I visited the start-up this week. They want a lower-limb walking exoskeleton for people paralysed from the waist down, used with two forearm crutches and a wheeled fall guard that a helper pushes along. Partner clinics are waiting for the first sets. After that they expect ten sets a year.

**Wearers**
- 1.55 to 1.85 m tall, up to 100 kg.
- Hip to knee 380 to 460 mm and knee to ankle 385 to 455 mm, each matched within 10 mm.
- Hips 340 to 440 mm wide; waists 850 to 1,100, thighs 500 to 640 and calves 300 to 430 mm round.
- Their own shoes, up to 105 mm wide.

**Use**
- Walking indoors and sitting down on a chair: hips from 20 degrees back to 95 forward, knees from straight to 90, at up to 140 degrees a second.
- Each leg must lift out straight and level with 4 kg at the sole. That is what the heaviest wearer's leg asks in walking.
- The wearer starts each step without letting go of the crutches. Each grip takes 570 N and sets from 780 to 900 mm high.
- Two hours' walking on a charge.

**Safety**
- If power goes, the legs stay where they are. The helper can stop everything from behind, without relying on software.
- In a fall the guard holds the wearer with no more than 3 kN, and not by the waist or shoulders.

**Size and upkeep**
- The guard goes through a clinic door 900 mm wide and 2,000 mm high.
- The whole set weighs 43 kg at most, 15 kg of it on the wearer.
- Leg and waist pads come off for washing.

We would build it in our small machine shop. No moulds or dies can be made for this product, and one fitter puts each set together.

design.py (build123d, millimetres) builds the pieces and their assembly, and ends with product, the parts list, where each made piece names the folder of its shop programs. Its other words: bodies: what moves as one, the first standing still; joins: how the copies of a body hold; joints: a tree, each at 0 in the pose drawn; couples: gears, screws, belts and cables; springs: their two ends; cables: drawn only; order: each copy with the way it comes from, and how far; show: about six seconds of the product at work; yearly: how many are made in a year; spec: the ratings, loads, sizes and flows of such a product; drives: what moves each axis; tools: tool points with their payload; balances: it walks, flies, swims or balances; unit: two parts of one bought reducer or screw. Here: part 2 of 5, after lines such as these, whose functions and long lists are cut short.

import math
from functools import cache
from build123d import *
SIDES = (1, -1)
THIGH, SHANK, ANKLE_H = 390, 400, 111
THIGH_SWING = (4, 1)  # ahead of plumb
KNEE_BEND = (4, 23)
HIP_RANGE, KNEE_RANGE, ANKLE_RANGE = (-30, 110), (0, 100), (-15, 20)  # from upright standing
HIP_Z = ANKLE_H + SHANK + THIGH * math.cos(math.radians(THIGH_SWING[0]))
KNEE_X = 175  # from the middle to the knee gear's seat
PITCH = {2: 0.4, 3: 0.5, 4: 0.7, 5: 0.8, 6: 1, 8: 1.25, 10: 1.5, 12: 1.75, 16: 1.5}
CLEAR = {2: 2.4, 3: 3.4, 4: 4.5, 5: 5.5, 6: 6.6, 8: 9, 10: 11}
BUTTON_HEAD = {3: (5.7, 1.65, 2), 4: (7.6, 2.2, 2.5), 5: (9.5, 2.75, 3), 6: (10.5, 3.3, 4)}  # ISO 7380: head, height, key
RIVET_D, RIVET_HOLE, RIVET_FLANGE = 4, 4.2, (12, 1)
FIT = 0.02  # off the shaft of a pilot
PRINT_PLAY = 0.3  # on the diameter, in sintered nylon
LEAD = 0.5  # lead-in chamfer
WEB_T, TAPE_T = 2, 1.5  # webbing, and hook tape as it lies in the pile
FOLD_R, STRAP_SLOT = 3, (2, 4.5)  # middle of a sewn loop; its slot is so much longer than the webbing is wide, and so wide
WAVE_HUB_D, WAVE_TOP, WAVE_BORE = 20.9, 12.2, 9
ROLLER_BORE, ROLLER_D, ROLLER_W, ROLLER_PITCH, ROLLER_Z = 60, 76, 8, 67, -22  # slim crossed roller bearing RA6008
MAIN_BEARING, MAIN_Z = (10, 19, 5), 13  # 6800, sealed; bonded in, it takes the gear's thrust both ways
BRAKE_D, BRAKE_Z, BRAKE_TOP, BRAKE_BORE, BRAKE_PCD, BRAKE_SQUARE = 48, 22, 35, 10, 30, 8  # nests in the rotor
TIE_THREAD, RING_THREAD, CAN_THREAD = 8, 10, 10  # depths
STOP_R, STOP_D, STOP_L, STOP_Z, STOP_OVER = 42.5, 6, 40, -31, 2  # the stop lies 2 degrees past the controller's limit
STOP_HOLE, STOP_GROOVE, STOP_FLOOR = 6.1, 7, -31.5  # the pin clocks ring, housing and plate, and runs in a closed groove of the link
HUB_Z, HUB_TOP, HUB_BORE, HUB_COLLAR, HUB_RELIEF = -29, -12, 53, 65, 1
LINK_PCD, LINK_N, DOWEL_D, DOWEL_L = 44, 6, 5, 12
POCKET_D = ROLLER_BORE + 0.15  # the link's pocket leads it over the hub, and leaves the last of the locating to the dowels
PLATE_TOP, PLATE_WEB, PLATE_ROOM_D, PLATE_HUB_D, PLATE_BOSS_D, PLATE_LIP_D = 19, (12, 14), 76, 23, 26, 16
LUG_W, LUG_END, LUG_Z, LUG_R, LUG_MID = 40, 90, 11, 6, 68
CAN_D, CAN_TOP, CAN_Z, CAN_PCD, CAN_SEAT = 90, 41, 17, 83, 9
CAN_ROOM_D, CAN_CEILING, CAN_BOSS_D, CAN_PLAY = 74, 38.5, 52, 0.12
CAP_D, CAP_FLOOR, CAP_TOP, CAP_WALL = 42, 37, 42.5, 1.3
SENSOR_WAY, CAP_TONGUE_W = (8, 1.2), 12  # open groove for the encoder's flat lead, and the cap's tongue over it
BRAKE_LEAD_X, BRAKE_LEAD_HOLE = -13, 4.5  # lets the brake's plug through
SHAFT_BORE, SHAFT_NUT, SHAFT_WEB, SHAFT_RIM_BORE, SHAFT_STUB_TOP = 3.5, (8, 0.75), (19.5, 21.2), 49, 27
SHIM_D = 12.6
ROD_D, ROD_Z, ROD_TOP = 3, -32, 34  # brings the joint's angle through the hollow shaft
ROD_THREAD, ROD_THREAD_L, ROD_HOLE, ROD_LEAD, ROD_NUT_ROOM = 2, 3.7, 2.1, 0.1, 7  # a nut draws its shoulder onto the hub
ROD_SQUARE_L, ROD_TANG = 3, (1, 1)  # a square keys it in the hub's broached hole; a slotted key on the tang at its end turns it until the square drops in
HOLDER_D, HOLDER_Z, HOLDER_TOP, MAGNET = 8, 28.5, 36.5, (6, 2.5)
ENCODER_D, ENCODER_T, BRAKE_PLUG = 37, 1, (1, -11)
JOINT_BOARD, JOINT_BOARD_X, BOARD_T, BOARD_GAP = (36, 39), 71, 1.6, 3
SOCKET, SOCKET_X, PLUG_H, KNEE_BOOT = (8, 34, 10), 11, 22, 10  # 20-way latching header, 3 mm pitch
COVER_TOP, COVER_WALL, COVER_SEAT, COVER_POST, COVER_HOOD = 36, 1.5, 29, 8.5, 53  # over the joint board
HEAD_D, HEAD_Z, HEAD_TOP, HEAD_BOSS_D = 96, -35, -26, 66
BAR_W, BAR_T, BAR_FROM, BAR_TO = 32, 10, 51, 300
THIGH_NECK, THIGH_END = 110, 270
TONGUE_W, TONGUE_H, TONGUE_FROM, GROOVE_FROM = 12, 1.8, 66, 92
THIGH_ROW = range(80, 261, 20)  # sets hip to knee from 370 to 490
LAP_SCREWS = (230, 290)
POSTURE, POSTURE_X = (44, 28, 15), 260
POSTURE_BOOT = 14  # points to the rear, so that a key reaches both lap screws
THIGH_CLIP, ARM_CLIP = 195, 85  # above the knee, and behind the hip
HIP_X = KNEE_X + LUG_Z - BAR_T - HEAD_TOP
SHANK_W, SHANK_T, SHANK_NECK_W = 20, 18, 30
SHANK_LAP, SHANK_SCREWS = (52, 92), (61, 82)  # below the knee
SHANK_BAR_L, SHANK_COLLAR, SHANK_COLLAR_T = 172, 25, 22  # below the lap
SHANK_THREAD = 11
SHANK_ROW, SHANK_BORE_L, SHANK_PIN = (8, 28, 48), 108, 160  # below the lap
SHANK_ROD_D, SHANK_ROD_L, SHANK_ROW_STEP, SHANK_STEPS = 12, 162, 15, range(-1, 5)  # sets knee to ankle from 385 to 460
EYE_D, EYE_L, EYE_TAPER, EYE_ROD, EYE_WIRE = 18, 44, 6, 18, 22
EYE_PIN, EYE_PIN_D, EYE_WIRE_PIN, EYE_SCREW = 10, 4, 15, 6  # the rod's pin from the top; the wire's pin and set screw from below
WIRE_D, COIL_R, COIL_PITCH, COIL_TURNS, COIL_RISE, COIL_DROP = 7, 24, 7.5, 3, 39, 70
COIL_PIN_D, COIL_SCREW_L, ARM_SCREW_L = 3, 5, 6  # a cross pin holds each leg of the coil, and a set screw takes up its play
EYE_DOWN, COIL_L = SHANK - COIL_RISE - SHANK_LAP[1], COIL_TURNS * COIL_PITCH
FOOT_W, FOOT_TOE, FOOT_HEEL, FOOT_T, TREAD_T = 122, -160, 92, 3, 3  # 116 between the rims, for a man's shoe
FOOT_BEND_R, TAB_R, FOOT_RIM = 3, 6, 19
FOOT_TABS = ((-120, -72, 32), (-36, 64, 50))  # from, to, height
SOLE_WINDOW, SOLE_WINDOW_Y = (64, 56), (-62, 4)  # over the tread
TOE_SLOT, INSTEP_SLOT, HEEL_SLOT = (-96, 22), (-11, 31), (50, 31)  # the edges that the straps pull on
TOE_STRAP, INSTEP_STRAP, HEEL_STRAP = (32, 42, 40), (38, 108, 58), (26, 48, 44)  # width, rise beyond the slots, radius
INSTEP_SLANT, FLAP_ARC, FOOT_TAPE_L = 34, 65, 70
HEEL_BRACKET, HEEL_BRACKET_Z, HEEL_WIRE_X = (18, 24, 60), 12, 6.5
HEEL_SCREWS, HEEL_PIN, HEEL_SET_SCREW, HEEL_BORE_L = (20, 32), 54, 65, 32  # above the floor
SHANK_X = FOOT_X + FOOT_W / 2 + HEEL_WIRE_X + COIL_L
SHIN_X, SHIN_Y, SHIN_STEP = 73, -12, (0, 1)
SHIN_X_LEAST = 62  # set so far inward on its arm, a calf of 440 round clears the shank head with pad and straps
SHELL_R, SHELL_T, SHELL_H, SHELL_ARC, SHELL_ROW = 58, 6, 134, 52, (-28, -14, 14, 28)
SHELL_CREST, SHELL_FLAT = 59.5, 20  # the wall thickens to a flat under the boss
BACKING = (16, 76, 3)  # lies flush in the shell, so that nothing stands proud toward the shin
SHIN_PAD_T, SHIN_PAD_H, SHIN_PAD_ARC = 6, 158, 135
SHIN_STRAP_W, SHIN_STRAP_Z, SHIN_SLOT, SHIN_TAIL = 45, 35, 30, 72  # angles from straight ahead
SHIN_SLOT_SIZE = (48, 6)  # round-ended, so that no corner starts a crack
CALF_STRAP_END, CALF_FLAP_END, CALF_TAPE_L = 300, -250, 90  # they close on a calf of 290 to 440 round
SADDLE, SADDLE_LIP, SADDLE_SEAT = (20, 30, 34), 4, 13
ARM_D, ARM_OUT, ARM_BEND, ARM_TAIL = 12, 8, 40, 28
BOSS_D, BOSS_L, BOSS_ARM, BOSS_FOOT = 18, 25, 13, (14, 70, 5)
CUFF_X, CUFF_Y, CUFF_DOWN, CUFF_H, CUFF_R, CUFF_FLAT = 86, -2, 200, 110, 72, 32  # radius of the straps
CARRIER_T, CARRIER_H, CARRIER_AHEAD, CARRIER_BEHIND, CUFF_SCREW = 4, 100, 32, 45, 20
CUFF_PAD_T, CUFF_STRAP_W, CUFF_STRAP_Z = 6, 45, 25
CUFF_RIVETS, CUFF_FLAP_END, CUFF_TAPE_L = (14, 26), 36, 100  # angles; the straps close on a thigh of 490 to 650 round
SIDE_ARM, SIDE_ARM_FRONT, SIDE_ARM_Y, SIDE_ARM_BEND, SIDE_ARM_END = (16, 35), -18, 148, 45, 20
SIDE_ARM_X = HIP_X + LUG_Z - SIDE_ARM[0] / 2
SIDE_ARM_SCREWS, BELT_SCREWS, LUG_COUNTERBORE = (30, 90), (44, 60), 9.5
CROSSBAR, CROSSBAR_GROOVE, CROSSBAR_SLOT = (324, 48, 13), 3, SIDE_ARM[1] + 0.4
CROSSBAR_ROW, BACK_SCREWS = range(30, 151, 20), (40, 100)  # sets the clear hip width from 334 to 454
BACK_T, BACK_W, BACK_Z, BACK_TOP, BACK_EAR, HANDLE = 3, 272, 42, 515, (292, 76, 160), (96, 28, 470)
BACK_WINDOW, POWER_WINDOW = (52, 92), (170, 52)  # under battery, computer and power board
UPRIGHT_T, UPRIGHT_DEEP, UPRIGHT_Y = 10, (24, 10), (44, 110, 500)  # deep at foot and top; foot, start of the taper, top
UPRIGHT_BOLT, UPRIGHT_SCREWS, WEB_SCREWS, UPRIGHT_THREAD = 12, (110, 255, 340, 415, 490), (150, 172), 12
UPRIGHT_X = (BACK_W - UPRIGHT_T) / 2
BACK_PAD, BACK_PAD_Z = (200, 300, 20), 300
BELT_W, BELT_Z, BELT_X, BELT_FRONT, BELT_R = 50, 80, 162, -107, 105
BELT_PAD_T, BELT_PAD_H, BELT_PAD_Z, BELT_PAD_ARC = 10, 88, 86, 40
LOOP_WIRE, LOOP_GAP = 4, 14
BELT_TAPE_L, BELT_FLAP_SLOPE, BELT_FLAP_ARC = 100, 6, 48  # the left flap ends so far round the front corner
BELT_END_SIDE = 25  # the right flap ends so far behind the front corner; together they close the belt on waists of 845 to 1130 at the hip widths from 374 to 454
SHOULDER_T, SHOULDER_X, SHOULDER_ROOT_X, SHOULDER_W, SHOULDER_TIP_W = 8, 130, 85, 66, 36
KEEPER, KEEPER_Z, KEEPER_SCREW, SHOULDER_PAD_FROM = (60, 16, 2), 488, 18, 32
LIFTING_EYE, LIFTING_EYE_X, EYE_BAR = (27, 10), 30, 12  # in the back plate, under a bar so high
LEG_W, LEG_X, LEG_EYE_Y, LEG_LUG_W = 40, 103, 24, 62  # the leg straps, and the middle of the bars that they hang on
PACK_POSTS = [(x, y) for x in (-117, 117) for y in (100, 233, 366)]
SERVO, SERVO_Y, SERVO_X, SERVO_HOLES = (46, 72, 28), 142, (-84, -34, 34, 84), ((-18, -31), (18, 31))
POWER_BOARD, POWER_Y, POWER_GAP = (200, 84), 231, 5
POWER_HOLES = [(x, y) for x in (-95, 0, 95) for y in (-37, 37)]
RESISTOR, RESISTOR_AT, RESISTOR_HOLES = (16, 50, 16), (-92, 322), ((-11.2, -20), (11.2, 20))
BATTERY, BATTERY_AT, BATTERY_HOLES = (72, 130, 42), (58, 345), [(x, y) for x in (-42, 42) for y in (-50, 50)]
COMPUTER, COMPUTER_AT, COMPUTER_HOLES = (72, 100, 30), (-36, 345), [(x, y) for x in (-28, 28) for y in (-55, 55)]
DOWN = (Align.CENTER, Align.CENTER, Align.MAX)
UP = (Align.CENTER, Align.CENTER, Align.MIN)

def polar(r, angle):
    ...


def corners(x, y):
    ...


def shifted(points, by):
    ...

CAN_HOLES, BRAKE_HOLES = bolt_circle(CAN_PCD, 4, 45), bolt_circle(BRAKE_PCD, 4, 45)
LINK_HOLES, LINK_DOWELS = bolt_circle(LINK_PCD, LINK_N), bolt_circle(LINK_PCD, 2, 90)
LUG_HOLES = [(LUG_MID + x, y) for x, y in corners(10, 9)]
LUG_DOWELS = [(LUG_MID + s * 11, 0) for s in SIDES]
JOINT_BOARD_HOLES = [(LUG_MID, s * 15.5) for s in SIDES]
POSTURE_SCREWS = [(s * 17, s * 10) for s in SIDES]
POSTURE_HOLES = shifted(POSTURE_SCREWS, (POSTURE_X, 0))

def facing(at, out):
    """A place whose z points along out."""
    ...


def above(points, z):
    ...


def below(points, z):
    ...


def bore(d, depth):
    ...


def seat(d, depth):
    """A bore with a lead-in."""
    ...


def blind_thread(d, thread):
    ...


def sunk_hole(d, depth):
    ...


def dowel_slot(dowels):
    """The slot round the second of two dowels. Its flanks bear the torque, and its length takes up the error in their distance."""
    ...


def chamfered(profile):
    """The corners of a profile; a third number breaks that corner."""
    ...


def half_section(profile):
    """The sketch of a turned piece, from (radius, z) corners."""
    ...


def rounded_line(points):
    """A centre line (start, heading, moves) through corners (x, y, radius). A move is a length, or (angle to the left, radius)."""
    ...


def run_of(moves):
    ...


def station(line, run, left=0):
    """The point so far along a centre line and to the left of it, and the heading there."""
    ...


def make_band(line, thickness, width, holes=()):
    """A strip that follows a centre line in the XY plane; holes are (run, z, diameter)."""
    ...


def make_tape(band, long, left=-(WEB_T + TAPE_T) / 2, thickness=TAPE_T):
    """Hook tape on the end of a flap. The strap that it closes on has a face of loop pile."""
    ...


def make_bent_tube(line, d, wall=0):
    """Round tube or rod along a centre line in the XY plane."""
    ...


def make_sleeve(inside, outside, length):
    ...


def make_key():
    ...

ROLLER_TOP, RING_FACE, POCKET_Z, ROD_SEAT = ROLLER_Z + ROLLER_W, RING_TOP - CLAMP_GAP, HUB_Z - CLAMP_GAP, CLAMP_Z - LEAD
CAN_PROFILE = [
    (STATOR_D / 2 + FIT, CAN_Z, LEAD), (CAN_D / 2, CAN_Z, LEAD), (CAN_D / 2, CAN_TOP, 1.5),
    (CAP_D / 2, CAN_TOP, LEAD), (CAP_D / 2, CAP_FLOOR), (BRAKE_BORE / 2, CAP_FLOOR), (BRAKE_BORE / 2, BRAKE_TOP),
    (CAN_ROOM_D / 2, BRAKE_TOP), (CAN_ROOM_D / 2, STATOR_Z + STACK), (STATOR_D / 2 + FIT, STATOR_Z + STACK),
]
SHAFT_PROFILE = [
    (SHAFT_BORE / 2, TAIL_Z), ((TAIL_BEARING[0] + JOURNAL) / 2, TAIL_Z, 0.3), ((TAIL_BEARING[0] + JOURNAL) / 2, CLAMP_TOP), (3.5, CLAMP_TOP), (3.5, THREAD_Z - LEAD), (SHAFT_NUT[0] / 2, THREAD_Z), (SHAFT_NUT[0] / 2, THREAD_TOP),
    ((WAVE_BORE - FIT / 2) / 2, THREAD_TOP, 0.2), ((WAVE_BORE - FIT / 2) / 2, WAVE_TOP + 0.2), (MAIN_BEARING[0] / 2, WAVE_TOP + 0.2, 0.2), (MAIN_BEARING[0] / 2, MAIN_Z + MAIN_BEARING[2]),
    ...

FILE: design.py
def make_motor_can():
    with BuildPart() as can:
        revolve(half_section(CAN_PROFILE), Axis.Z)
        with BuildSketch(Plane.XY.offset(BRAKE_TOP)):  # room for the end windings, round the brake's seat
            Circle(CAN_ROOM_D / 2)
            Circle(CAN_BOSS_D / 2, mode=Mode.SUBTRACT)
        extrude(amount=CAN_CEILING - BRAKE_TOP, mode=Mode.SUBTRACT)
        with Locations(*below(CAN_HOLES, CAN_Z)):
            blind_thread(3, CAN_THREAD)
        with Locations(*BRAKE_HOLES):
            Hole(CLEAR[2] / 2)
        with Locations((BRAKE_LEAD_X, 0)):
            Hole(BRAKE_LEAD_HOLE / 2)
        with Locations((0, 0, CAN_TOP)):
            Box(CAN_D / 2, *SENSOR_WAY, align=(Align.MIN, Align.CENTER, Align.MAX), mode=Mode.SUBTRACT)
    return can.part


def make_rotor_shaft():
    with BuildPart() as shaft:
        revolve(half_section(SHAFT_PROFILE), Axis.Z)
        with BuildSketch(Plane.XY.offset(SHAFT_STUB_TOP)):  # the brake nests in the rotor, on a square
            Circle(SHAFT_RIM_BORE / 2)
            RectangleRounded(BRAKE_SQUARE, BRAKE_SQUARE, 1, mode=Mode.SUBTRACT)
        extrude(amount=SHAFT_WEB[1] - SHAFT_STUB_TOP, mode=Mode.SUBTRACT)
        add(make_key(), mode=Mode.SUBTRACT)
    return shaft.part


def make_shaft_shim():
    return make_sleeve(MAIN_BEARING[0] + 0.1, SHIM_D, MAIN_Z - WAVE_TOP)


ROD_SQUARE_Z = ROD_SEAT - ROD_SQUARE_L
ROD_PROFILE = [(0, ROD_Z), (ROD_THREAD / 2, ROD_Z, 0.3), (ROD_THREAD / 2, ROD_SQUARE_Z), (ROD_D / 2, ROD_SQUARE_Z + LEAD), (ROD_D / 2, ROD_TOP), (0, ROD_TOP)]


def rod_square():
    with BuildSketch() as square:
        Rectangle(ROD_HOLE - FIT, ROD_HOLE - FIT)
    return square.sketch


def rod_tang():
    with BuildSketch() as tang:
        Rectangle(ROD_TANG[0], ROD_D)
    return tang.sketch


def make_encoder_rod():
    """Its square takes the hub's angle and its shoulder sets the magnet's gap. With its nut off, the motor lifts from the gear."""
    with BuildPart() as rod:
        revolve(half_section(ROD_PROFILE), Axis.Z)
        for z, flats, long in ((ROD_SQUARE_Z, rod_square(), ROD_SQUARE_L), (ROD_Z, rod_tang(), ROD_TANG[1])):
            with BuildSketch(Plane.XY.offset(z)):
                Circle(ROD_D)
                add(flats, mode=Mode.SUBTRACT)
            extrude(amount=long, mode=Mode.SUBTRACT)
    return rod.part


HOLDER_PROFILE = [
    (ROD_D / 2 + FIT, HOLDER_Z), (HOLDER_D / 2, HOLDER_Z, LEAD), (HOLDER_D / 2, HOLDER_TOP, 0.3),
    (MAGNET[0] / 2 + FIT, HOLDER_TOP), (MAGNET[0] / 2 + FIT, HOLDER_TOP - MAGNET[1]), (ROD_D / 2 + FIT, HOLDER_TOP - MAGNET[1]),
]


def make_magnet_holder():
    with BuildPart() as holder:
        revolve(half_section(HOLDER_PROFILE), Axis.Z)
    return holder.part


def make_encoder_board():
    with BuildPart() as board:
        Cylinder(ENCODER_D / 2, ENCODER_T, align=UP)
        with Locations(*BRAKE_HOLES):
            Hole(1.1)
        with Locations((BRAKE_LEAD_X, 0)):
            Hole(BRAKE_LEAD_HOLE / 2)
    return board.part


CAP_SEAT = CAP_TOP - 2.2


def make_encoder_cap():
    r, under = CAP_D / 2 - 0.3, CAP_TOP - CAP_WALL
    with BuildPart() as cap:
        revolve(half_section([(r - CAP_WALL, CAP_FLOOR + 0.3), (r, CAP_FLOOR + 0.3), (r, CAP_TOP, 0.8), (0, CAP_TOP), (0, under), (r - CAP_WALL, under)]), Axis.Z)
        with Locations(*above(BRAKE_HOLES[1::2], CAP_FLOOR + ENCODER_T)):
            Cylinder(3.3, under - CAP_FLOOR - ENCODER_T, align=UP)
        with Locations(*above(BRAKE_HOLES[1::2], CAP_TOP)):
            bore(4.3, CAP_TOP - CAP_SEAT)
            bore(CLEAR[2], CAP_TOP - CAP_FLOOR)
        with Locations((r - CAP_WALL, 0, CAN_TOP)):  # tongue over the encoder's lead
            Box(CAN_D / 2 - r + CAP_WALL - LEAD, CAP_TONGUE_W, CAP_TOP - CAN_TOP, align=(Align.MIN, Align.CENTER, Align.MIN))
        with Locations((r, 0, CAN_TOP)):  # notch for the lead
            Box(5, SENSOR_WAY[0] + 1, CAN_TOP - CAP_FLOOR, align=DOWN, mode=Mode.SUBTRACT)
    return cap.part


def make_joint_board():
    """Joins the motor's, the brake's and the encoder's leads to the loom's socket."""
    with BuildPart() as board:
        with BuildSketch():
            RectangleRounded(*JOINT_BOARD, LUG_R - 1)
            with Locations(*[(x - JOINT_BOARD_X, y) for x, y in JOINT_BOARD_HOLES]):
                Circle(1.6, mode=Mode.SUBTRACT)
        extrude(amount=BOARD_T)
    return board.part


JOINT_BOARD_TOP = PLATE_TOP + BOARD_GAP + BOARD_T


def cover_outline(grow):
    with BuildSketch(Plane.XY.offset(PLATE_TOP)) as outline:
        RectangleRounded(LUG_END + grow, LUG_W + 2 * grow, LUG_R + grow, align=(Align.MIN, Align.CENTER))
    return outline.sketch


def make_joint_cover():
    """Closes board and leads in; the loom's plug stands through its roof, which steadies it."""
    high, hood = COVER_TOP - PLATE_TOP, CAP_TOP - PLATE_TOP
    with BuildPart() as cover:
        extrude(cover_outline(PRINT_PLAY + COVER_WALL), high)
        fillet(cover.edges().group_by(Axis.Z)[-1], COVER_WALL)
        with Locations((0, 0, PLATE_TOP)):
            Box(COVER_HOOD, CAP_TONGUE_W, hood, align=(Align.MIN, Align.CENTER, Align.MIN))
            Box(COVER_HOOD - COVER_WALL, CAP_TONGUE_W - 2 * COVER_WALL, hood - CAP_WALL, align=(Align.MIN, Align.CENTER, Align.MIN), mode=Mode.SUBTRACT)
        extrude(cover_outline(PRINT_PLAY), high - COVER_WALL, mode=Mode.SUBTRACT)
        with Locations(*above(JOINT_BOARD_HOLES, COVER_TOP)):
            Cylinder(COVER_POST / 2, COVER_TOP - JOINT_BOARD_TOP, align=DOWN)
            bore(CLEAR[3], high)
            bore(BUTTON_HEAD[3][0] + 0.6, COVER_TOP - COVER_SEAT)
        with Locations((JOINT_BOARD_X + SOCKET_X, 0, COVER_TOP)):
            Box(SOCKET[0] + 1, SOCKET[1] + 1, 2 * COVER_WALL, align=DOWN, mode=Mode.SUBTRACT)
            Box(SOCKET[0] / 2 + 3, 6, 2 * COVER_WALL, align=(Align.MIN, Align.CENTER, Align.MAX), mode=Mode.SUBTRACT)  # for the latch
        Hole(CAN_D / 2 + PRINT_PLAY)
    return cover.part


# ---- Links, in their drive's coordinates: the leg runs to -x, and side * y is forward.
def head_outline(neck, wide, end):
    """A round head that tapers into its bar."""
    touch = 180 - math.degrees(math.atan2(wide / 2, neck) + math.acos(HEAD_D / 2 / math.hypot(neck, wide / 2)))
    flank = [polar(HEAD_D / 2, touch), (-neck, wide / 2), (-end, wide / 2)]
    with BuildSketch() as outline:
        with BuildLine():
            ThreePointArc(polar(HEAD_D / 2, -touch), (HEAD_D / 2, 0), flank[0])
            Polyline(*flank, *[(x, -y) for x, y in flank[::-1]])
        make_face()
        fillet(outline.vertices().group_by(Axis.X)[0], 4)
    return outline.sketch


def thigh_outline():
    return head_outline(THIGH_NECK, BAR_W, THIGH_END)


def shank_outline():
    return head_outline(SHANK_LAP[1] - 12, SHANK_NECK_W, SHANK_LAP[1])


def stop_sweep(limits, hand):
    """The angles of the two ends of the stop pin's groove."""
    past = STOP_OVER - math.degrees((STOP_GROOVE - STOP_D) / 2 / STOP_R)
    return sorted(hand * angle for angle in (limits[0] - past, limits[1] + past))


def stop_groove(sweep):
    with BuildSketch(Plane.XY.offset(HEAD_TOP)) as groove:
        SlotArc(Edge.make_circle(STOP_R, start_angle=sweep[0], end_angle=sweep[1]), STOP_GROOVE)
    return groove.sketch


def make_link_head(outline, sweep):
    """The boss clamps the output bearing's inner ring; the pocket pilots the hub, one dowel locates it in a reamed hole and the other clocks it in a slot."""
    with BuildPart() as head:
        extrude(outline.moved(Pos(0, 0, HEAD_Z)), HEAD_TOP - HEAD_Z, dir=(0, 0, 1))
        with Locations((0, 0, ROLLER_Z)):
            Cylinder(HEAD_BOSS_D / 2, ROLLER_Z - HEAD_TOP, align=DOWN)
            seat(POCKET_D, ROLLER_Z - POCKET_Z)
        Hole(ROD_NUT_ROOM / 2)
        extrude(stop_groove(sweep), HEAD_TOP - STOP_FLOOR, dir=(0, 0, -1), mode=Mode.SUBTRACT)
        with Locations(*below(LINK_HOLES, HEAD_Z)):
            sunk_hole(4, HUB_Z - HEAD_Z)
        with Locations(LINK_DOWELS[0]):
            Hole(DOWEL_D / 2)
        extrude(dowel_slot(LINK_DOWELS).moved(Pos(0, 0, HEAD_Z)), POCKET_Z - HEAD_Z, mode=Mode.SUBTRACT)
    return head.part


def tongue_outline():
    with BuildSketch() as outline:
        with Locations((-TONGUE_FROM, 0)):
            RectangleRounded(THIGH_END - TONGUE_FROM - 2, TONGUE_W - 0.06, 3, align=(Align.MAX, Align.CENTER))
    return outline.sketch


def make_thigh_head(side):
    with BuildPart() as link:
        add(make_link_head(thigh_outline(), stop_sweep(HIP_RANGE, side)))
        extrude(tongue_outline().moved(Pos(0, 0, HEAD_TOP)), TONGUE_H)
        with Locations(*[(-x, 0) for x in THIGH_ROW]):
            Hole(2.5)
    return link.part


def make_left_thigh_head():
    return make_thigh_head(1)


def make_right_thigh_head():
    return make_thigh_head(-1)


def bar_outline():
    with BuildSketch() as outline:
        with Locations((BAR_FROM, 0)):
            RectangleRounded(BAR_TO - BAR_FROM, BAR_W, 3, align=(Align.MIN, Align.CENTER))
    return outline.sketch


def make_thigh_bar():
    """The lower half of the thigh, in the knee drive's coordinates. Its groove slides on the thigh head's tongue."""
    inner = LUG_Z - BAR_T
    with BuildPart() as bar:
        extrude(bar_outline().moved(Pos(0, 0, inner)), BAR_T)
        with BuildSketch(Plane.XY.offset(inner)):
            with Locations((GROOVE_FROM + BAR_TO / 2, 0)):
                SlotOverall(BAR_TO, TONGUE_W)
        extrude(amount=TONGUE_H + 0.2, mode=Mode.SUBTRACT)
        for points, d in ((LUG_HOLES, CLEAR[5]), (LUG_DOWELS[:1], DOWEL_D), (POSTURE_HOLES, 3), ([(THIGH_CLIP, 0)], 4)):
            with Locations(*points):
                Hole(d / 2)
        extrude(dowel_slot(LUG_DOWELS).moved(Pos(0, 0, inner)), BAR_T, mode=Mode.SUBTRACT)
        with Locations(*[(x, 0, LUG_Z) for x in LAP_SCREWS]):
            sunk_hole(5, BAR_T)
    return bar.part


def make_posture_sensor():
    with BuildPart() as sensor:
        Box(*POSTURE, align=UP)
        fillet(sensor.edges().filter_by(Axis.Z), 2)
        chamfer(sensor.edges().group_by(Axis.Z)[-1], 1)
        with Locations(*above(POSTURE_SCREWS, POSTURE[2])):
            bore(CLEAR[3], POSTURE[2])
            bore(6, 5)
        with Locations(facing((0, -POSTURE[1] / 2, POSTURE[2] / 2), (0, -1, 0))):
            Cone(5, 3, POSTURE_BOOT, align=UP)
    return sensor.part


def rib_outlines():
    with BuildSketch() as outline:
        with Locations(*[(-sum(SHANK_LAP) / 2, s * (SHANK_NECK_W + SHANK_W) / 4 - s * 0.25) for s in SIDES]):
            RectangleRounded(SHANK_LAP[1] - SHANK_LAP[0] - 6, (SHANK_NECK_W - SHANK_W) / 2 - 0.5, 1.5)
    return outline.sketch


def make_shank_head(side):
    """Two ribs take the knee's torque from the shank bar."""
    with BuildPart() as link:
        add(make_link_head(shank_outline(), stop_sweep(KNEE_RANGE, -side)))
        extrude(rib_outlines().moved(Pos(0, 0, HEAD_TOP)), ROLLER_Z - HEAD_TOP)
        with Locations(*below([(-x, 0) for x in SHANK_SCREWS], HEAD_Z)):
            sunk_hole(6, HEAD_TOP - HEAD_Z)
    return link.part


def make_left_shank_head():
    return make_shank_head(1)


def make_right_shank_head():
    return make_shank_head(-1)


# ---- Shank. The origin is on the bar's axis at the lower end of its lap; z runs up the bar, x outward.
LAP_X = KNEE_X + HEAD_TOP - SHANK_X
SHANK_BAR_W = SHANK_W - 0.04
SHANK_SCREW_PLACES = [facing((LAP_X, 0, SHANK_LAP[1] - x), (-1, 0, 0)) for x in SHANK_SCREWS]


def shank_bar_outline():
    """Seen from the front: a pad at the top lies on the shank head, a collar ends it below."""
    t, c, step, top = SHANK_T / 2, SHANK_COLLAR_T / 2, SHANK_COLLAR - SHANK_BAR_L, SHANK_LAP[1] - SHANK_LAP[0] - 1
    points = [(-t, -top), (LAP_X, 0), (LAP_X, top), (t, top, 3), (t, step + 6), (c, step), (c, -SHANK_BAR_L, 1), (-c, -SHANK_BAR_L, 1), (-c, step), (-t, step + 6)]
    with BuildSketch() as outline:
        Polygon(*chamfered(points)[::-1], align=None)
    return outline.sketch


def make_shank_bar():
    with BuildPart() as bar:
        extrude(Plane.XZ * shank_bar_outline(), SHANK_BAR_W / 2, both=True)
        with Locations(*SHANK_SCREW_PLACES):
            blind_thread(6, SHANK_THREAD)
        with Locations(*[facing((SHANK_T / 2, 0, -z), (1, 0, 0)) for z in SHANK_ROW]):
            bore(5, SHANK_T / 2 - LAP_X)
        with Locations(*below([(0, 0)], -SHANK_BAR_L)):
            bore(SHANK_ROD_D + 0.1, SHANK_BORE_L)
        with Locations(facing((SHANK_COLLAR_T / 2, 0, -SHANK_PIN), (1, 0, 0))):
            bore(4, SHANK_COLLAR_T)
            bore(RIVET_HOLE, SHANK_COLLAR_T / 2)
    return bar.part


ROD_DOWN = EYE_DOWN - EYE_L + EYE_ROD
ROD_HOLES = [ROD_DOWN - SHANK_PIN + k * SHANK_ROW_STEP for k in SHANK_STEPS]
ROD_PIN_Z = EYE_ROD - EYE_PIN


def make_shank_rod():
    with BuildPart() as rod:
        Cylinder(SHANK_ROD_D / 2, SHANK_ROD_L, align=UP)
        for heights, d in ((ROD_HOLES, 4.1), ([ROD_PIN_Z], EYE_PIN_D)):
            with Locations(*[facing((0, 0, z), (1, 0, 0)) for z in heights]):
                Cylinder(d / 2, SHANK_ROD_D + 2, mode=Mode.SUBTRACT)
    return rod.part


EYE_BORE = SHANK_ROD_D + 0.1
EYE_PROFILE = [(0, 0), (EYE_D / 2, 0, 1), (EYE_D / 2, EYE_L - EYE_TAPER), (SHANK_ROD_D / 2 + 1.5, EYE_L), (EYE_BORE / 2, EYE_L), (EYE_BORE / 2, EYE_L - EYE_ROD), (0, EYE_L - EYE_ROD)]
EYE_PINS = ((EYE_L - EYE_PIN, EYE_PIN_D), (EYE_WIRE_PIN, COIL_PIN_D))


def make_coil_socket():
    """Ends the shank rod, and holds the coil's upper leg."""
    with BuildPart() as socket:
        revolve(half_section(EYE_PROFILE), Axis.Z)
        with Locations(*below([(0, 0)], 0)):
            bore(WIRE_D + 0.1, EYE_WIRE)
        with Locations(facing((EYE_D / 2, 0, EYE_SCREW), (1, 0, 0))):
            bore(4, EYE_D / 2)
        for z, d in EYE_PINS:
            with Locations(facing((EYE_D / 2, 0, z), (1, 0, 0))):
                bore(d, EYE_D)
    return socket.part


COIL_LEG = COIL_RISE + EYE_WIRE - 1


def coil_pins(side, wound):
    """Where the cross pins pass the coil's two legs."""
    return [Pos(COIL_R, -side * (COIL_RISE + EYE_WIRE_PIN), 0), Rot(0, 0, side * wound) * Pos(COIL_R, side * (ANKLE_H - HEEL_PIN), COIL_L)]


def make_ankle_coil(side, wound):
    """Hinge and spring in one, of oil-tempered SiCr wire (EN 10270-2, 1700 MPa), stress relieved after coiling. Free, both coils have three whole turns; lifted toes wind one tighter.

    z runs inward along the ankle's axis from the upper leg, x to the rear.
    """
    with BuildPart() as coil:
        with BuildLine() as wire:
            Helix(COIL_L / (COIL_TURNS + wound / 360), COIL_L, COIL_R, lefthand=side < 0)
        with BuildSketch(Plane((COIL_R, 0, 0), z_dir=(0, side, 0))):
            Circle(WIRE_D / 2)
        sweep(path=wire.wire(), is_frenet=True)
        for end, leg in zip(coil.faces().filter_by(GeomType.PLANE).sort_by(Axis.Z), (COIL_LEG, COIL_DROP)):
            extrude(end, leg)
        with Locations(*coil_pins(side, wound)):
            Cylinder(COIL_PIN_D / 2, WIRE_D + 1, mode=Mode.SUBTRACT)
    return coil.part


# ---- Foot
def toe_drop(height):
    """The angle at which the tip of the tread meets the floor, with the ankle so high."""
    return math.degrees(math.asin(height / math.hypot(ANKLE_H, FOOT_TOE)) - math.atan2(ANKLE_H, -FOOT_TOE))


THIGHS = [Pos(0, 0, HIP_Z) * Rot(-swing, 0, 0) for swing in THIGH_SWING]
SHANKS = [thigh * Pos(0, 0, -THIGH) * Rot(bend, 0, 0) for thigh, bend in zip(THIGHS, KNEE_BEND)]
ANKLES = [shank * Pos(0, -COIL_R, -SHANK) for shank in SHANKS]
ANKLE_BEND = [round(bend - swing - toe_drop(ankle.position.Z), 2) for bend, swing, ankle in zip(KNEE_BEND, THIGH_SWING, ANKLES)]
SOLE_W = FOOT_W - 2 * (FOOT_T + FOOT_BEND_R)
FOOT_WAIST = (FOOT_TABS[0][1], FOOT_TABS[1][0], FOOT_RIM)
FOOT_SLOTS = ((TOE_SLOT, 0, TOE_STRAP[0]), (INSTEP_SLOT, INSTEP_SLANT, INSTEP_STRAP[0]), (HEEL_SLOT, -90, HEEL_STRAP[0]))  # place, slant, webbing


def make_left_ankle_coil():
    return make_ankle_coil(1, ANKLE_BEND[0])


def make_right_ankle_coil():
    return make_ankle_coil(-1, ANKLE_BEND[1])


def sole_outline():
    with BuildSketch() as outline:
        with Locations((0, FOOT_TOE)):
            Rectangle(SOLE_W, FOOT_HEEL - FOOT_TOE, align=(Align.CENTER, Align.MIN))
        fillet(outline.vertices().group_by(Axis.Y)[0], 38)
        fillet(outline.vertices().group_by(Axis.Y)[-1], 24)
    return outline.sketch


def make_tread():
    with BuildPart() as tread:
        extrude(sole_outline(), TREAD_T)
    return tread.part


def strap_slot(wide):
    """A slot for webbing that pulls toward +y on its edge at the origin."""
    with BuildSketch() as slot:
        RectangleRounded(wide + STRAP_SLOT[0], STRAP_SLOT[1], STRAP_SLOT[0] / 2, align=(Align.CENTER, Align.MAX))
    return slot.sketch


def rim_holes():
    """Slots and screw holes of a rim, seen from the side."""
    with BuildSketch() as holes:
        for at, slant, wide in FOOT_SLOTS:
            with Locations(Location(at, slant)):
                add(strap_slot(wide))
        with Locations(*[(COIL_R, z) for z in HEEL_SCREWS]):
            Circle(CLEAR[5] / 2)
    return holes.sketch


def sole_windows():
    with BuildSketch() as windows:
        with Locations(*[(0, y) for y in SOLE_WINDOW_Y]):
            RectangleRounded(*SOLE_WINDOW, 12)
    return windows.sketch


def make_foot_plate():
    """A sole with a rim bent up on each side, which stiffens it and rises in tabs for straps and heel bracket; it fits either foot."""
    with BuildPart() as plate:
        extrude(sole_outline().moved(Pos(0, 0, TREAD_T)), FOOT_T)
        for start, end, high in (*FOOT_TABS, FOOT_WAIST):
            wall, floor = (FOOT_W - FOOT_T) / 2, TREAD_T + FOOT_T / 2
            channel = rounded_line([(-wall, high), (-wall, floor, FOOT_BEND_R + FOOT_T / 2), (wall, floor, FOOT_BEND_R + FOOT_T / 2), (wall, high)])
            with Locations(Location((0, (start + end) / 2, 0), (90, 0, 0))):
                add(make_band(channel, FOOT_T, end - start))
        for start, end, high in FOOT_TABS:
            fillet(plate.edges().filter_by(Axis.X).filter_by_position(Axis.Z, high - 0.1, high + 0.1).filter_by_position(Axis.Y, start - 0.1, end + 0.1), TAB_R)
        extrude(Plane.YZ * rim_holes(), FOOT_W / 2, both=True, mode=Mode.SUBTRACT)
        extrude(sole_windows(), TREAD_T + FOOT_T, mode=Mode.SUBTRACT)
    return plate.part


TAIL_X = FOOT_W / 2 - FOOT_T - WEB_T / 2
STRAP_X, LAP_T = TAIL_X + 2 * FOLD_R, WEB_T + TAPE_T


def foot_loop(side, leg, radius):
    """A strap's start: its tail comes down inside the rim and through the slot at y = 0, and is sewn to the strap where that arches over it."""
    tail = leg + int(math.sqrt((radius - WEB_T / 2) ** 2 - (radius - 2 * FOLD_R + WEB_T / 2) ** 2)) - 1
    return (side * TAIL_X, tail), -90, [tail, (side * 180, FOLD_R), leg, (side * 90, radius), 2 * (STRAP_X - radius)]


def arch_strap(wide, rise, radius):
    """A strap from rim to rim."""
    start, way, moves = foot_loop(1, rise - radius, radius)
    return (start, way, moves + moves[-2::-1]), WEB_T, wide


def lapped_straps(wide, rise, radius):
    """A strap from the outer rim, and a flap from the inner one that closes on it."""
    start, way, moves = foot_loop(-1, rise - radius + LAP_T, radius)
    return [(line, WEB_T, wide) for line in (foot_loop(1, rise - radius, radius), (start, way, moves + [(-FLAP_ARC, radius + LAP_T)]))]


TOE_BAND, TOE_FLAP_BAND = lapped_straps(*TOE_STRAP)
INSTEP_BAND, INSTEP_FLAP_BAND = lapped_straps(*INSTEP_STRAP)
HEEL_BAND = arch_strap(*HEEL_STRAP)


def make_toe_strap():
    return make_band(*TOE_BAND)


def make_toe_flap():
    return make_band(*TOE_FLAP_BAND)


def make_instep_strap():
    return make_band(*INSTEP_BAND)


def make_instep_flap():
    return make_band(*INSTEP_FLAP_BAND)


def make_heel_strap():
    return make_band(*HEEL_BAND)


def heel_bracket_outline():
    with BuildSketch() as outline:
        with Locations((0, HEEL_BRACKET_Z)):
            RectangleRounded(HEEL_BRACKET[1], HEEL_BRACKET[2], 6, align=(Align.CENTER, Align.MIN))
    return outline.sketch


def make_heel_bracket():
    """Lies on the sole's outer tab at x = 0, and holds the coil's lower leg."""
    with BuildPart() as bracket:
        extrude(Plane.YZ * heel_bracket_outline(), HEEL_BRACKET[0])
        with Locations((HEEL_WIRE_X, 0, HEEL_BRACKET_Z + HEEL_BRACKET[2])):
            bore(WIRE_D + 0.1, HEEL_BORE_L)
        with Locations(*[facing((0, 0, z), (-1, 0, 0)) for z in HEEL_SCREWS]):
            bore(5, HEEL_BRACKET[0])
        with Locations(facing((0, 0, HEEL_PIN), (-1, 0, 0))):
            bore(COIL_PIN_D, HEEL_BRACKET[0])
        with Locations(facing((HEEL_WIRE_X, 0, HEEL_SET_SCREW), (-1, 0, 0))):
            bore(4, HEEL_BRACKET[0])
    return bracket.part


# ---- Shin shell. The origin is in the middle of the wearer's leg; x outward, y behind.
def saddle_outline():
    with BuildSketch() as outline:
        RectangleRounded(SADDLE[1], SADDLE[2], 3)
    return outline.sketch


SADDLE_SCREWS, SADDLE_SET_SCREWS = (-10, 10), (-8, 8)


def make_shin_saddle():
    """Straddles the shank bar's outer face, at x = 0, and holds the shin arm."""
    with BuildPart() as saddle:
        extrude(Plane.YZ.offset(-SADDLE_LIP) * saddle_outline(), SADDLE[0] + SADDLE_LIP)
        Box(SADDLE_LIP, SHANK_W, SADDLE[2], align=(Align.MAX, Align.CENTER, Align.CENTER), mode=Mode.SUBTRACT)
        with Locations(facing((ARM_OUT, 0, 0), (0, 1, 0))):
            Cylinder(ARM_D / 2 + 0.05, SADDLE[1], mode=Mode.SUBTRACT)
        with Locations(*[facing((SADDLE[0], 0, z), (1, 0, 0)) for z in SADDLE_SCREWS]):
            bore(CLEAR[5], SADDLE[0])
            bore(9, SADDLE[0] - SADDLE_SEAT)
        with Locations(*[facing((SADDLE[0], y, 0), (1, 0, 0)) for y in SADDLE_SET_SCREWS]):
            bore(5, SADDLE[0] - ARM_OUT)
    return saddle.part

ARM_Y = SHIN_Y - SHELL_CREST - BOSS_ARM
ARM_REACH = SHANK_X + SHANK_T / 2 + ARM_OUT - SHIN_X_LEAST + BOSS_D / 2 + 1
SHIN_ARM_LINE = rounded_line([(0, ARM_TAIL), (0, ARM_Y, ARM_BEND), (-ARM_REACH, ARM_Y)])


def make_shin_arm():
    return make_bent_tube(SHIN_ARM_LINE, ARM_D)


BOSS_HOLES = [(0, y) for y in SHELL_ROW]


def boss_outline():
    with BuildSketch() as outline:
        RectangleRounded(*BOSS_FOOT[:2], 3)
        Circle(BOSS_D / 2 + 1)
        fillet(outline.vertices().filter_by_position(Axis.Y, -BOSS_D / 2, BOSS_D / 2).filter_by(lambda v: abs(v.Y) > 1), 8)
    return outline.sketch


def make_shin_boss():
    """Its foot is the shell's spine, and clamps the shell to the backing plate; a set screw in its top holds it on the arm."""
    with BuildPart() as boss:
        extrude(boss_outline(), BOSS_FOOT[2])
        Cylinder(BOSS_D / 2, BOSS_L, align=UP)
        chamfer(boss.edges().group_by(Axis.Z)[-1], 1)
        with Locations(*BOSS_HOLES):
            Hole(CLEAR[4] / 2)
        with Locations(facing((0, 0, BOSS_ARM), (1, 0, 0))):
            Cylinder(ARM_D / 2 + 0.05, BOSS_D + 2, mode=Mode.SUBTRACT)
        with Locations((0, 0, BOSS_L)):
            bore(5, BOSS_L - BOSS_ARM)
    return boss.part


def backing_outline(play=0):
    with BuildSketch() as outline:
        RectangleRounded(BACKING[0] + play, BACKING[1] + play, 4)
    return outline.sketch


def make_shin_backing_plate():
    with BuildPart() as plate:
        extrude(backing_outline(), BACKING[2])
        with Locations(*BOSS_HOLES):
            Hole(2)
    return plate.part


def round_line(radius, start, end):
    """A band round the leg, between two angles from straight ahead; it begins with a short flat."""
    flat = 3
    begin = start + math.copysign(math.degrees(flat / radius), end - start)
    way = begin + (0 if end > start else 180)
    point = Vector(*polar(radius, begin - 90)) - Vector(*polar(flat, way))
    return (point.X, point.Y), way, [flat, (end - begin, radius)]


SHIN_SLOTS = [Rot(0, 0, s * SHIN_SLOT) * Plane((0, -SHELL_R, z), x_dir=(0, 0, -s), z_dir=(0, -1, 0)).location for s in SIDES for z in (-SHIN_STRAP_Z, SHIN_STRAP_Z)]


def make_shin_shell():
    with BuildPart() as shell:
        Cylinder(SHELL_R, SHELL_H)
        touch = math.degrees(math.atan2(SHELL_FLAT / 2, SHELL_CREST) + math.acos(SHELL_R / math.hypot(SHELL_FLAT / 2, SHELL_CREST)))
        with BuildSketch():  # the crest runs out into the round wall
            Polygon(polar(SHELL_R, -90 - touch), (-SHELL_FLAT / 2, -SHELL_CREST), (SHELL_FLAT / 2, -SHELL_CREST), polar(SHELL_R, touch - 90), align=None)
        extrude(amount=SHELL_H / 2, both=True)
        Hole(SHELL_R - SHELL_T)
        wide = 2 * polar(SHELL_R, SHELL_ARC)[1]
        with BuildSketch(Plane.XZ):
            RectangleRounded(wide, SHELL_H, 6)
            with Locations(*[(s * wide / 2, 0) for s in SIDES]):  # waist between the straps
                RectangleRounded(22, 2 * SHIN_STRAP_Z - SHIN_STRAP_W - 8, 5, mode=Mode.SUBTRACT)
        extrude(amount=SHELL_CREST + 1, mode=Mode.INTERSECT)
        extrude(Plane.XZ * backing_outline(PRINT_PLAY), SHELL_R - SHELL_T + BACKING[2], mode=Mode.SUBTRACT)
        with Locations(*[facing((0, -SHELL_CREST, z), (0, -1, 0)) for z in SHELL_ROW]):
            bore(CLEAR[4], 2 * SHELL_T)
        for place in SHIN_SLOTS:
            with BuildSketch(Plane(place)):
                with Locations((0, -WEB_T - SHIN_SLOT_SIZE[1] / 2)):
                    SlotOverall(*SHIN_SLOT_SIZE)
            extrude(amount=2 * SHELL_T, both=True, mode=Mode.SUBTRACT)
    return shell.part


SHIN_STRAP_R, SHIN_FOLD_R = SHELL_R + WEB_T / 2, (SHELL_T + WEB_T) / 2
SHIN_PAD_BAND = (round_line(SHELL_R - SHELL_T - SHIN_PAD_T / 2, -SHIN_PAD_ARC, SHIN_PAD_ARC), SHIN_PAD_T, SHIN_PAD_H)


def shin_loop(side, end):
    """A strap's start: its tail runs under the shell's edge, where it is sewn, and out through the slot."""
    start, way, moves = round_line(SHIN_STRAP_R - 2 * SHIN_FOLD_R, side * SHIN_TAIL, side * SHIN_SLOT)
    return start, way, moves + [WEB_T, (side * 180, SHIN_FOLD_R), WEB_T, (end - side * SHIN_SLOT, SHIN_STRAP_R)]


def calf_line():
    """Past its tail the strap steps in, so that the flap can lie over it."""
    start, way, moves = shin_loop(1, SHIN_TAIL)
    tight, inner = SHIN_STRAP_R / 3, SHIN_STRAP_R - LAP_T
    off = math.hypot(SHIN_STRAP_R - tight, WEB_T)
    step = math.degrees(math.asin(WEB_T / off) + math.acos((inner - tight) / off))
    return start, way, moves + [WEB_T, (step, tight), math.sqrt(off ** 2 - (inner - tight) ** 2), (CALF_STRAP_END - SHIN_TAIL - step, inner)]


CALF_BAND, CALF_FLAP_BAND = ((line, WEB_T, SHIN_STRAP_W) for line in (calf_line(), shin_loop(-1, CALF_FLAP_END)))


def make_shin_pad():
    return make_band(*SHIN_PAD_BAND)


def make_calf_strap():
    return make_band(*CALF_BAND)


def make_calf_flap():
    return make_band(*CALF_FLAP_BAND)


# ---- Thigh cuff. The origin is in the middle of the wearer's thigh; x outward, y behind.
CUFF_HALF = HIP_X + HEAD_Z - CUFF_X - CARRIER_T - WEB_T / 2 - CUFF_R  # half of the flats at front and rear
CARRIER_R, CUFF_PAD_R = CUFF_R + (WEB_T + CARRIER_T) / 2, CUFF_R - (WEB_T + CUFF_PAD_T) / 2
CARRIER_MOVES = [4, (CARRIER_AHEAD, CARRIER_R), CUFF_FLAT + LAP_T, (90, CARRIER_R), 2 * CUFF_HALF, (CARRIER_BEHIND, CARRIER_R), 4]
CARRIER_START = Vector(CUFF_HALF, -CUFF_FLAT / 2 - LAP_T) + Vector(*polar(CARRIER_R, -CARRIER_AHEAD)) - Vector(*polar(4, 90 - CARRIER_AHEAD))
CARRIER_LINE = ((CARRIER_START.X, CARRIER_START.Y), 90 - CARRIER_AHEAD, CARRIER_MOVES)
CARRIER_RUNS = [run_of(moves) for a in CUFF_RIVETS for moves in ([4, (CARRIER_AHEAD - a, CARRIER_R)], CARRIER_MOVES[:5] + [(a, CARRIER_R)])]
CARRIER_RIVETS = [(run, s * CUFF_STRAP_Z) for run in CARRIER_RUNS for s in SIDES]
CARRIER_SCREWS = [(run_of(CARRIER_MOVES[:2]) + LAP_T + CUFF_FLAT / 2 - CUFF_Y, s * CUFF_SCREW) for s in SIDES]
CARRIER_BAND = (CARRIER_LINE, CARRIER_T, CARRIER_H, [(*at, RIVET_HOLE) for at in CARRIER_RIVETS] + [(*at, CLEAR[5]) for at in CARRIER_SCREWS])


def cuff_band(start, way, moves):
    """Webbing with two rivets in its first bend."""
    return (start, way, moves), WEB_T, CUFF_STRAP_W, [(run_of([moves[0], (a, CUFF_R)]), 0, RIVET_HOLE) for a in CUFF_RIVETS]


THIGH_STRAP_BAND = cuff_band((CUFF_HALF, CUFF_FLAT / 2 + CUFF_R), 180, [2 * CUFF_HALF, (90, CUFF_R), CUFF_FLAT, (90, CUFF_R), 2 * CUFF_HALF])
THIGH_FLAP_BAND = cuff_band((CUFF_HALF + CUFF_R, LAP_T - CUFF_FLAT / 2), -90, [2 * LAP_T, (-90, CUFF_R), 2 * CUFF_HALF, (-90, CUFF_R + LAP_T), CUFF_FLAT, (-CUFF_FLAP_END, CUFF_R + LAP_T)])
THIGH_PAD_BAND = (((0.5, -CUFF_FLAT / 2 - CUFF_PAD_R), 0, [CUFF_HALF - 0.5, *[m for flat in (CUFF_FLAT, 2 * CUFF_HALF, CUFF_FLAT) for m in ((90, CUFF_PAD_R), flat)], (88, CUFF_PAD_R)]), CUFF_PAD_T, CUFF_H)


def make_cuff_carrier():
    return make_band(*CARRIER_BAND)


def make_thigh_strap():
    return make_band(*THIGH_STRAP_BAND)


def make_thigh_flap():
    return make_band(*THIGH_FLAP_BAND)


def make_thigh_pad():
    return make_band(*THIGH_PAD_BAND)


# ---- Pelvis, in the trunk's coordinates
SIDE_ARM_LINE = rounded_line([(SIDE_ARM_X, SIDE_ARM_FRONT), (SIDE_ARM_X, SIDE_ARM_Y, SIDE_ARM_BEND), (SIDE_ARM_END, SIDE_ARM_Y)])
SIDE_ARM_FACE = SIDE_ARM_Y - SIDE_ARM[0] / 2
SIDE_ARM_LUG = Plane((HIP_X + LUG_Z, 0, -LUG_MID), x_dir=(0, 0, 1), z_dir=(-1, 0, 0)).location  # the face that the hip drive's lug lies on
SIDE_ARM_THREADS = [*[facing((x, SIDE_ARM_FACE, 0), (0, -1, 0)) for x in BELT_SCREWS], facing((HIP_X + LUG_Z, ARM_CLIP, 0), (1, 0, 0))]


def make_side_arm():
    """Flat bar from the hip drive's lug round to the crossbar; turned over, it fits the other side."""
    with BuildPart() as arm:
        add(make_band(SIDE_ARM_LINE, *SIDE_ARM))
        for points, d in ((LUG_HOLES, CLEAR[5]), (LUG_DOWELS[:1], DOWEL_D)):
            with Locations(*[facing((SIDE_ARM_X, y, x - LUG_MID), (1, 0, 0)) for x, y in points]):
                Cylinder(d / 2, SIDE_ARM[0], mode=Mode.SUBTRACT)
        extrude(dowel_slot(LUG_DOWELS).moved(SIDE_ARM_LUG), SIDE_ARM[0], mode=Mode.SUBTRACT)
        with Locations(*[facing((SIDE_ARM_X - SIDE_ARM[0] / 2, y, x - LUG_MID), (-1, 0, 0)) for x, y in LUG_HOLES]):
            bore(LUG_COUNTERBORE, SIDE_ARM[0] - BAR_T)
        with Locations(*[facing((x, SIDE_ARM_FACE, 0), (0, -1, 0)) for x in SIDE_ARM_SCREWS]):
            sunk_hole(6, SIDE_ARM[0])
        with Locations(*SIDE_ARM_THREADS):
            bore(4, SIDE_ARM[0])
    return arm.part


CROSSBAR_HOLES = [(s * x, 0) for s in SIDES for x in (*CROSSBAR_ROW, *BACK_SCREWS)]
UPRIGHT_BOLTS = corners(UPRIGHT_X, UPRIGHT_BOLT)


def crossbar_outline():
    with BuildSketch() as outline:
        RectangleRounded(*CROSSBAR[:2], 3)
    return outline.sketch


def make_crossbar():
    """The side arms slide in its groove."""
    with BuildPart() as bar:
        extrude(crossbar_outline(), CROSSBAR[2])
        with Locations((0, 0, CROSSBAR[2])):
            Box(CROSSBAR[0], CROSSBAR_SLOT, CROSSBAR_GROOVE, align=DOWN, mode=Mode.SUBTRACT)
        with Locations(*CROSSBAR_HOLES):
            Hole(3)
        with Locations(*UPRIGHT_BOLTS):
            Hole(2.5)
    return bar.part


def upright_outline():
    (foot, knee, top), (deep, tip) = UPRIGHT_Y, UPRIGHT_DEEP
    with BuildSketch() as outline:
        Polygon((foot, 0), (top, 0), (top, tip), (knee, deep), (foot, deep), align=None)
        fillet(outline.vertices().filter_by_position(Axis.Y, tip, deep), 4)
    return outline.sketch


UPRIGHT_THREADS = [facing((y, 0, 0), (0, -1, 0)) for y in (*UPRIGHT_SCREWS, *WEB_SCREWS)]
UPRIGHT_HOLES = [facing((LUG_MID + s * UPRIGHT_BOLT, 0, 0), (0, -1, 0)) for s in SIDES]


def make_upright():
    """Bolted to the crossbar through the back plate, it takes a hip's torque up to the shoulder strap; x runs up it, y rearward."""
    with BuildPart() as upright:
        extrude(upright_outline(), UPRIGHT_T / 2, both=True)
        with Locations(*UPRIGHT_THREADS):
            bore(4, UPRIGHT_THREAD)
            bore(4 - PITCH[4], UPRIGHT_DEEP[0])
        with Locations(*UPRIGHT_HOLES):
            bore(CLEAR[5], UPRIGHT_DEEP[0])
    return upright.part


SERVO_SCREWS = [p for x in SERVO_X for p in shifted(SERVO_HOLES, (x, SERVO_Y))]
POWER_SCREWS = shifted(POWER_HOLES, (0, POWER_Y))
BATTERY_SCREWS, COMPUTER_SCREWS = shifted(BATTERY_HOLES, BATTERY_AT), shifted(COMPUTER_HOLES, COMPUTER_AT)
KEEPER_SCREWS = [(s * SHOULDER_ROOT_X + t * KEEPER_SCREW, KEEPER_Z) for s in SIDES for t in SIDES]
BACK_HOLES = [(s * x, LUG_MID) for s in SIDES for x in BACK_SCREWS]
UPRIGHT_POINTS, WEB_POINTS = ([(s * UPRIGHT_X, y) for s in SIDES for y in heights] for heights in (UPRIGHT_SCREWS, WEB_SCREWS))
UPRIGHT_FEET, RESISTOR_SCREWS = shifted(UPRIGHT_BOLTS, (0, LUG_MID)), shifted(RESISTOR_HOLES, RESISTOR_AT)
BACK_THREADS = {3: SERVO_SCREWS + POWER_SCREWS + COMPUTER_SCREWS + RESISTOR_SCREWS, 4: BATTERY_SCREWS + KEEPER_SCREWS}


def back_plate_blank():
    with BuildSketch() as blank:
        with Locations((0, BACK_Z)):
            RectangleRounded(BACK_W, BACK_TOP - BACK_Z, 8, align=(Align.CENTER, Align.MIN))
        with Locations((0, BACK_EAR[2])):
            RectangleRounded(*BACK_EAR[:2], 8)
        with Locations(*[(s * LEG_X, LEG_EYE_Y - EYE_BAR / 2) for s in SIDES]):  # lugs for the leg straps
            RectangleRounded(LEG_LUG_W, BACK_Z, 8, align=(Align.CENTER, Align.MIN))
        with Locations(*[(s * LEG_X, LEG_EYE_Y + EYE_BAR / 2 + STRAP_SLOT[1]) for s in SIDES]):
            add(strap_slot(LEG_W), mode=Mode.SUBTRACT)
        with Locations((0, HANDLE[2])):
            SlotOverall(*HANDLE[:2], mode=Mode.SUBTRACT)
        with Locations(*[(s * LIFTING_EYE_X, BACK_TOP - EYE_BAR) for s in SIDES]):
            RectangleRounded(*LIFTING_EYE, 1, align=(Align.CENTER, Align.MAX), mode=Mode.SUBTRACT)
        with Locations(BATTERY_AT, COMPUTER_AT):
            RectangleRounded(*BACK_WINDOW, 12, mode=Mode.SUBTRACT)
        with Locations((0, POWER_Y)):
            RectangleRounded(*POWER_WINDOW, 12, mode=Mode.SUBTRACT)
        for points, d in ((BACK_HOLES, 6), (UPRIGHT_FEET, 5), (PACK_POSTS + UPRIGHT_POINTS + WEB_POINTS, 4)):
            with Locations(*points):
                Circle(CLEAR[d] / 2, mode=Mode.SUBTRACT)
    return blank.sketch


def make_back_plate():
    """Spans the uprights, carries harness and backpack, and spreads the heat of servo drives and braking resistor."""
    with BuildPart() as plate:
        extrude(back_plate_blank(), -BACK_T)
        for d, points in BACK_THREADS.items():
            with Locations(*points):
                Hole(d / 2)
    return plate.part


def back_pad_outline():
    with BuildSketch() as outline:
        RectangleRounded(*BACK_PAD[:2], 30)
    return outline.sketch


def make_back_pad():
    with BuildPart() as pad:
        extrude(back_pad_outline(), BACK_PAD[2])
    return pad.part


# ---- Harness
BELT_REAR = SIDE_ARM_FACE - WEB_T / 2
BELT_LINE = rounded_line([(4, BELT_REAR), (BELT_X, BELT_REAR, BELT_R - 10), (BELT_X, BELT_FRONT, BELT_R), ((LOOP_GAP + LOOP_WIRE) / 2, BELT_FRONT)])
BELT_HOLE = [(x - 4, LUG_MID - BELT_Z, CLEAR[4]) for x in BELT_SCREWS]


def belt_fold():
    """Round the loop's bar, and back down onto the belt's straight front."""
    slope, ease = math.radians(BELT_FLAP_SLOPE), 10 * WEB_T
    down = (FOLD_R * (1 + math.cos(slope)) - ease * (1 - math.cos(slope)) - LAP_T) / math.sin(slope)
    return [(180 + BELT_FLAP_SLOPE, FOLD_R), down, (-BELT_FLAP_SLOPE, ease), BELT_LINE[2][-1] - down * math.cos(slope) - (FOLD_R + ease) * math.sin(slope)]


BELT_FLAP = [*belt_fold(), (BELT_FLAP_ARC, BELT_R + LAP_T)]
BELT_END_FLAP = [*belt_fold(), (90, BELT_R + LAP_T), BELT_END_SIDE]
BELT_TONGUE_BAND = ((*BELT_LINE[:2], BELT_LINE[2] + BELT_FLAP), WEB_T, BELT_W, BELT_HOLE)
BELT_END_BAND = ((*BELT_LINE[:2], BELT_LINE[2] + BELT_END_FLAP), WEB_T, BELT_W, [(run, -z, d) for run, z, d in BELT_HOLE])
PAD_IN = (WEB_T + BELT_PAD_T) / 2
BELT_PAD_MOVES = [4, (-BELT_PAD_ARC, BELT_R - PAD_IN), BELT_LINE[2][2], (-90, BELT_R - 10 - PAD_IN)]
BELT_PAD_HALF = ((0, BELT_REAR - PAD_IN), 0, [BELT_LINE[2][0] + 4, *BELT_PAD_MOVES[::-1]])
BELT_PAD_TIP, BELT_PAD_WAY = station(BELT_PAD_HALF, run_of(BELT_PAD_HALF[2]))
BELT_PAD_BAND = (((-BELT_PAD_TIP.X, BELT_PAD_TIP.Y), -BELT_PAD_WAY, [*BELT_PAD_MOVES, 2 * BELT_PAD_HALF[2][0], *BELT_PAD_MOVES[::-1]]), BELT_PAD_T, BELT_PAD_H)


def make_belt_tongue():
    """The left half, which opens the belt: it is drawn through the loop and closes anywhere on its own face of pile."""
    return make_band(*BELT_TONGUE_BAND)


def make_belt_end():
    """The right half, which sets the belt's size: it closes on itself in the same way, with a long flap to let out."""
    return make_band(*BELT_END_BAND)


def make_belt_tape(band):
    return make_tape(band, BELT_TAPE_L, (WEB_T + TAPE_T) / 2)
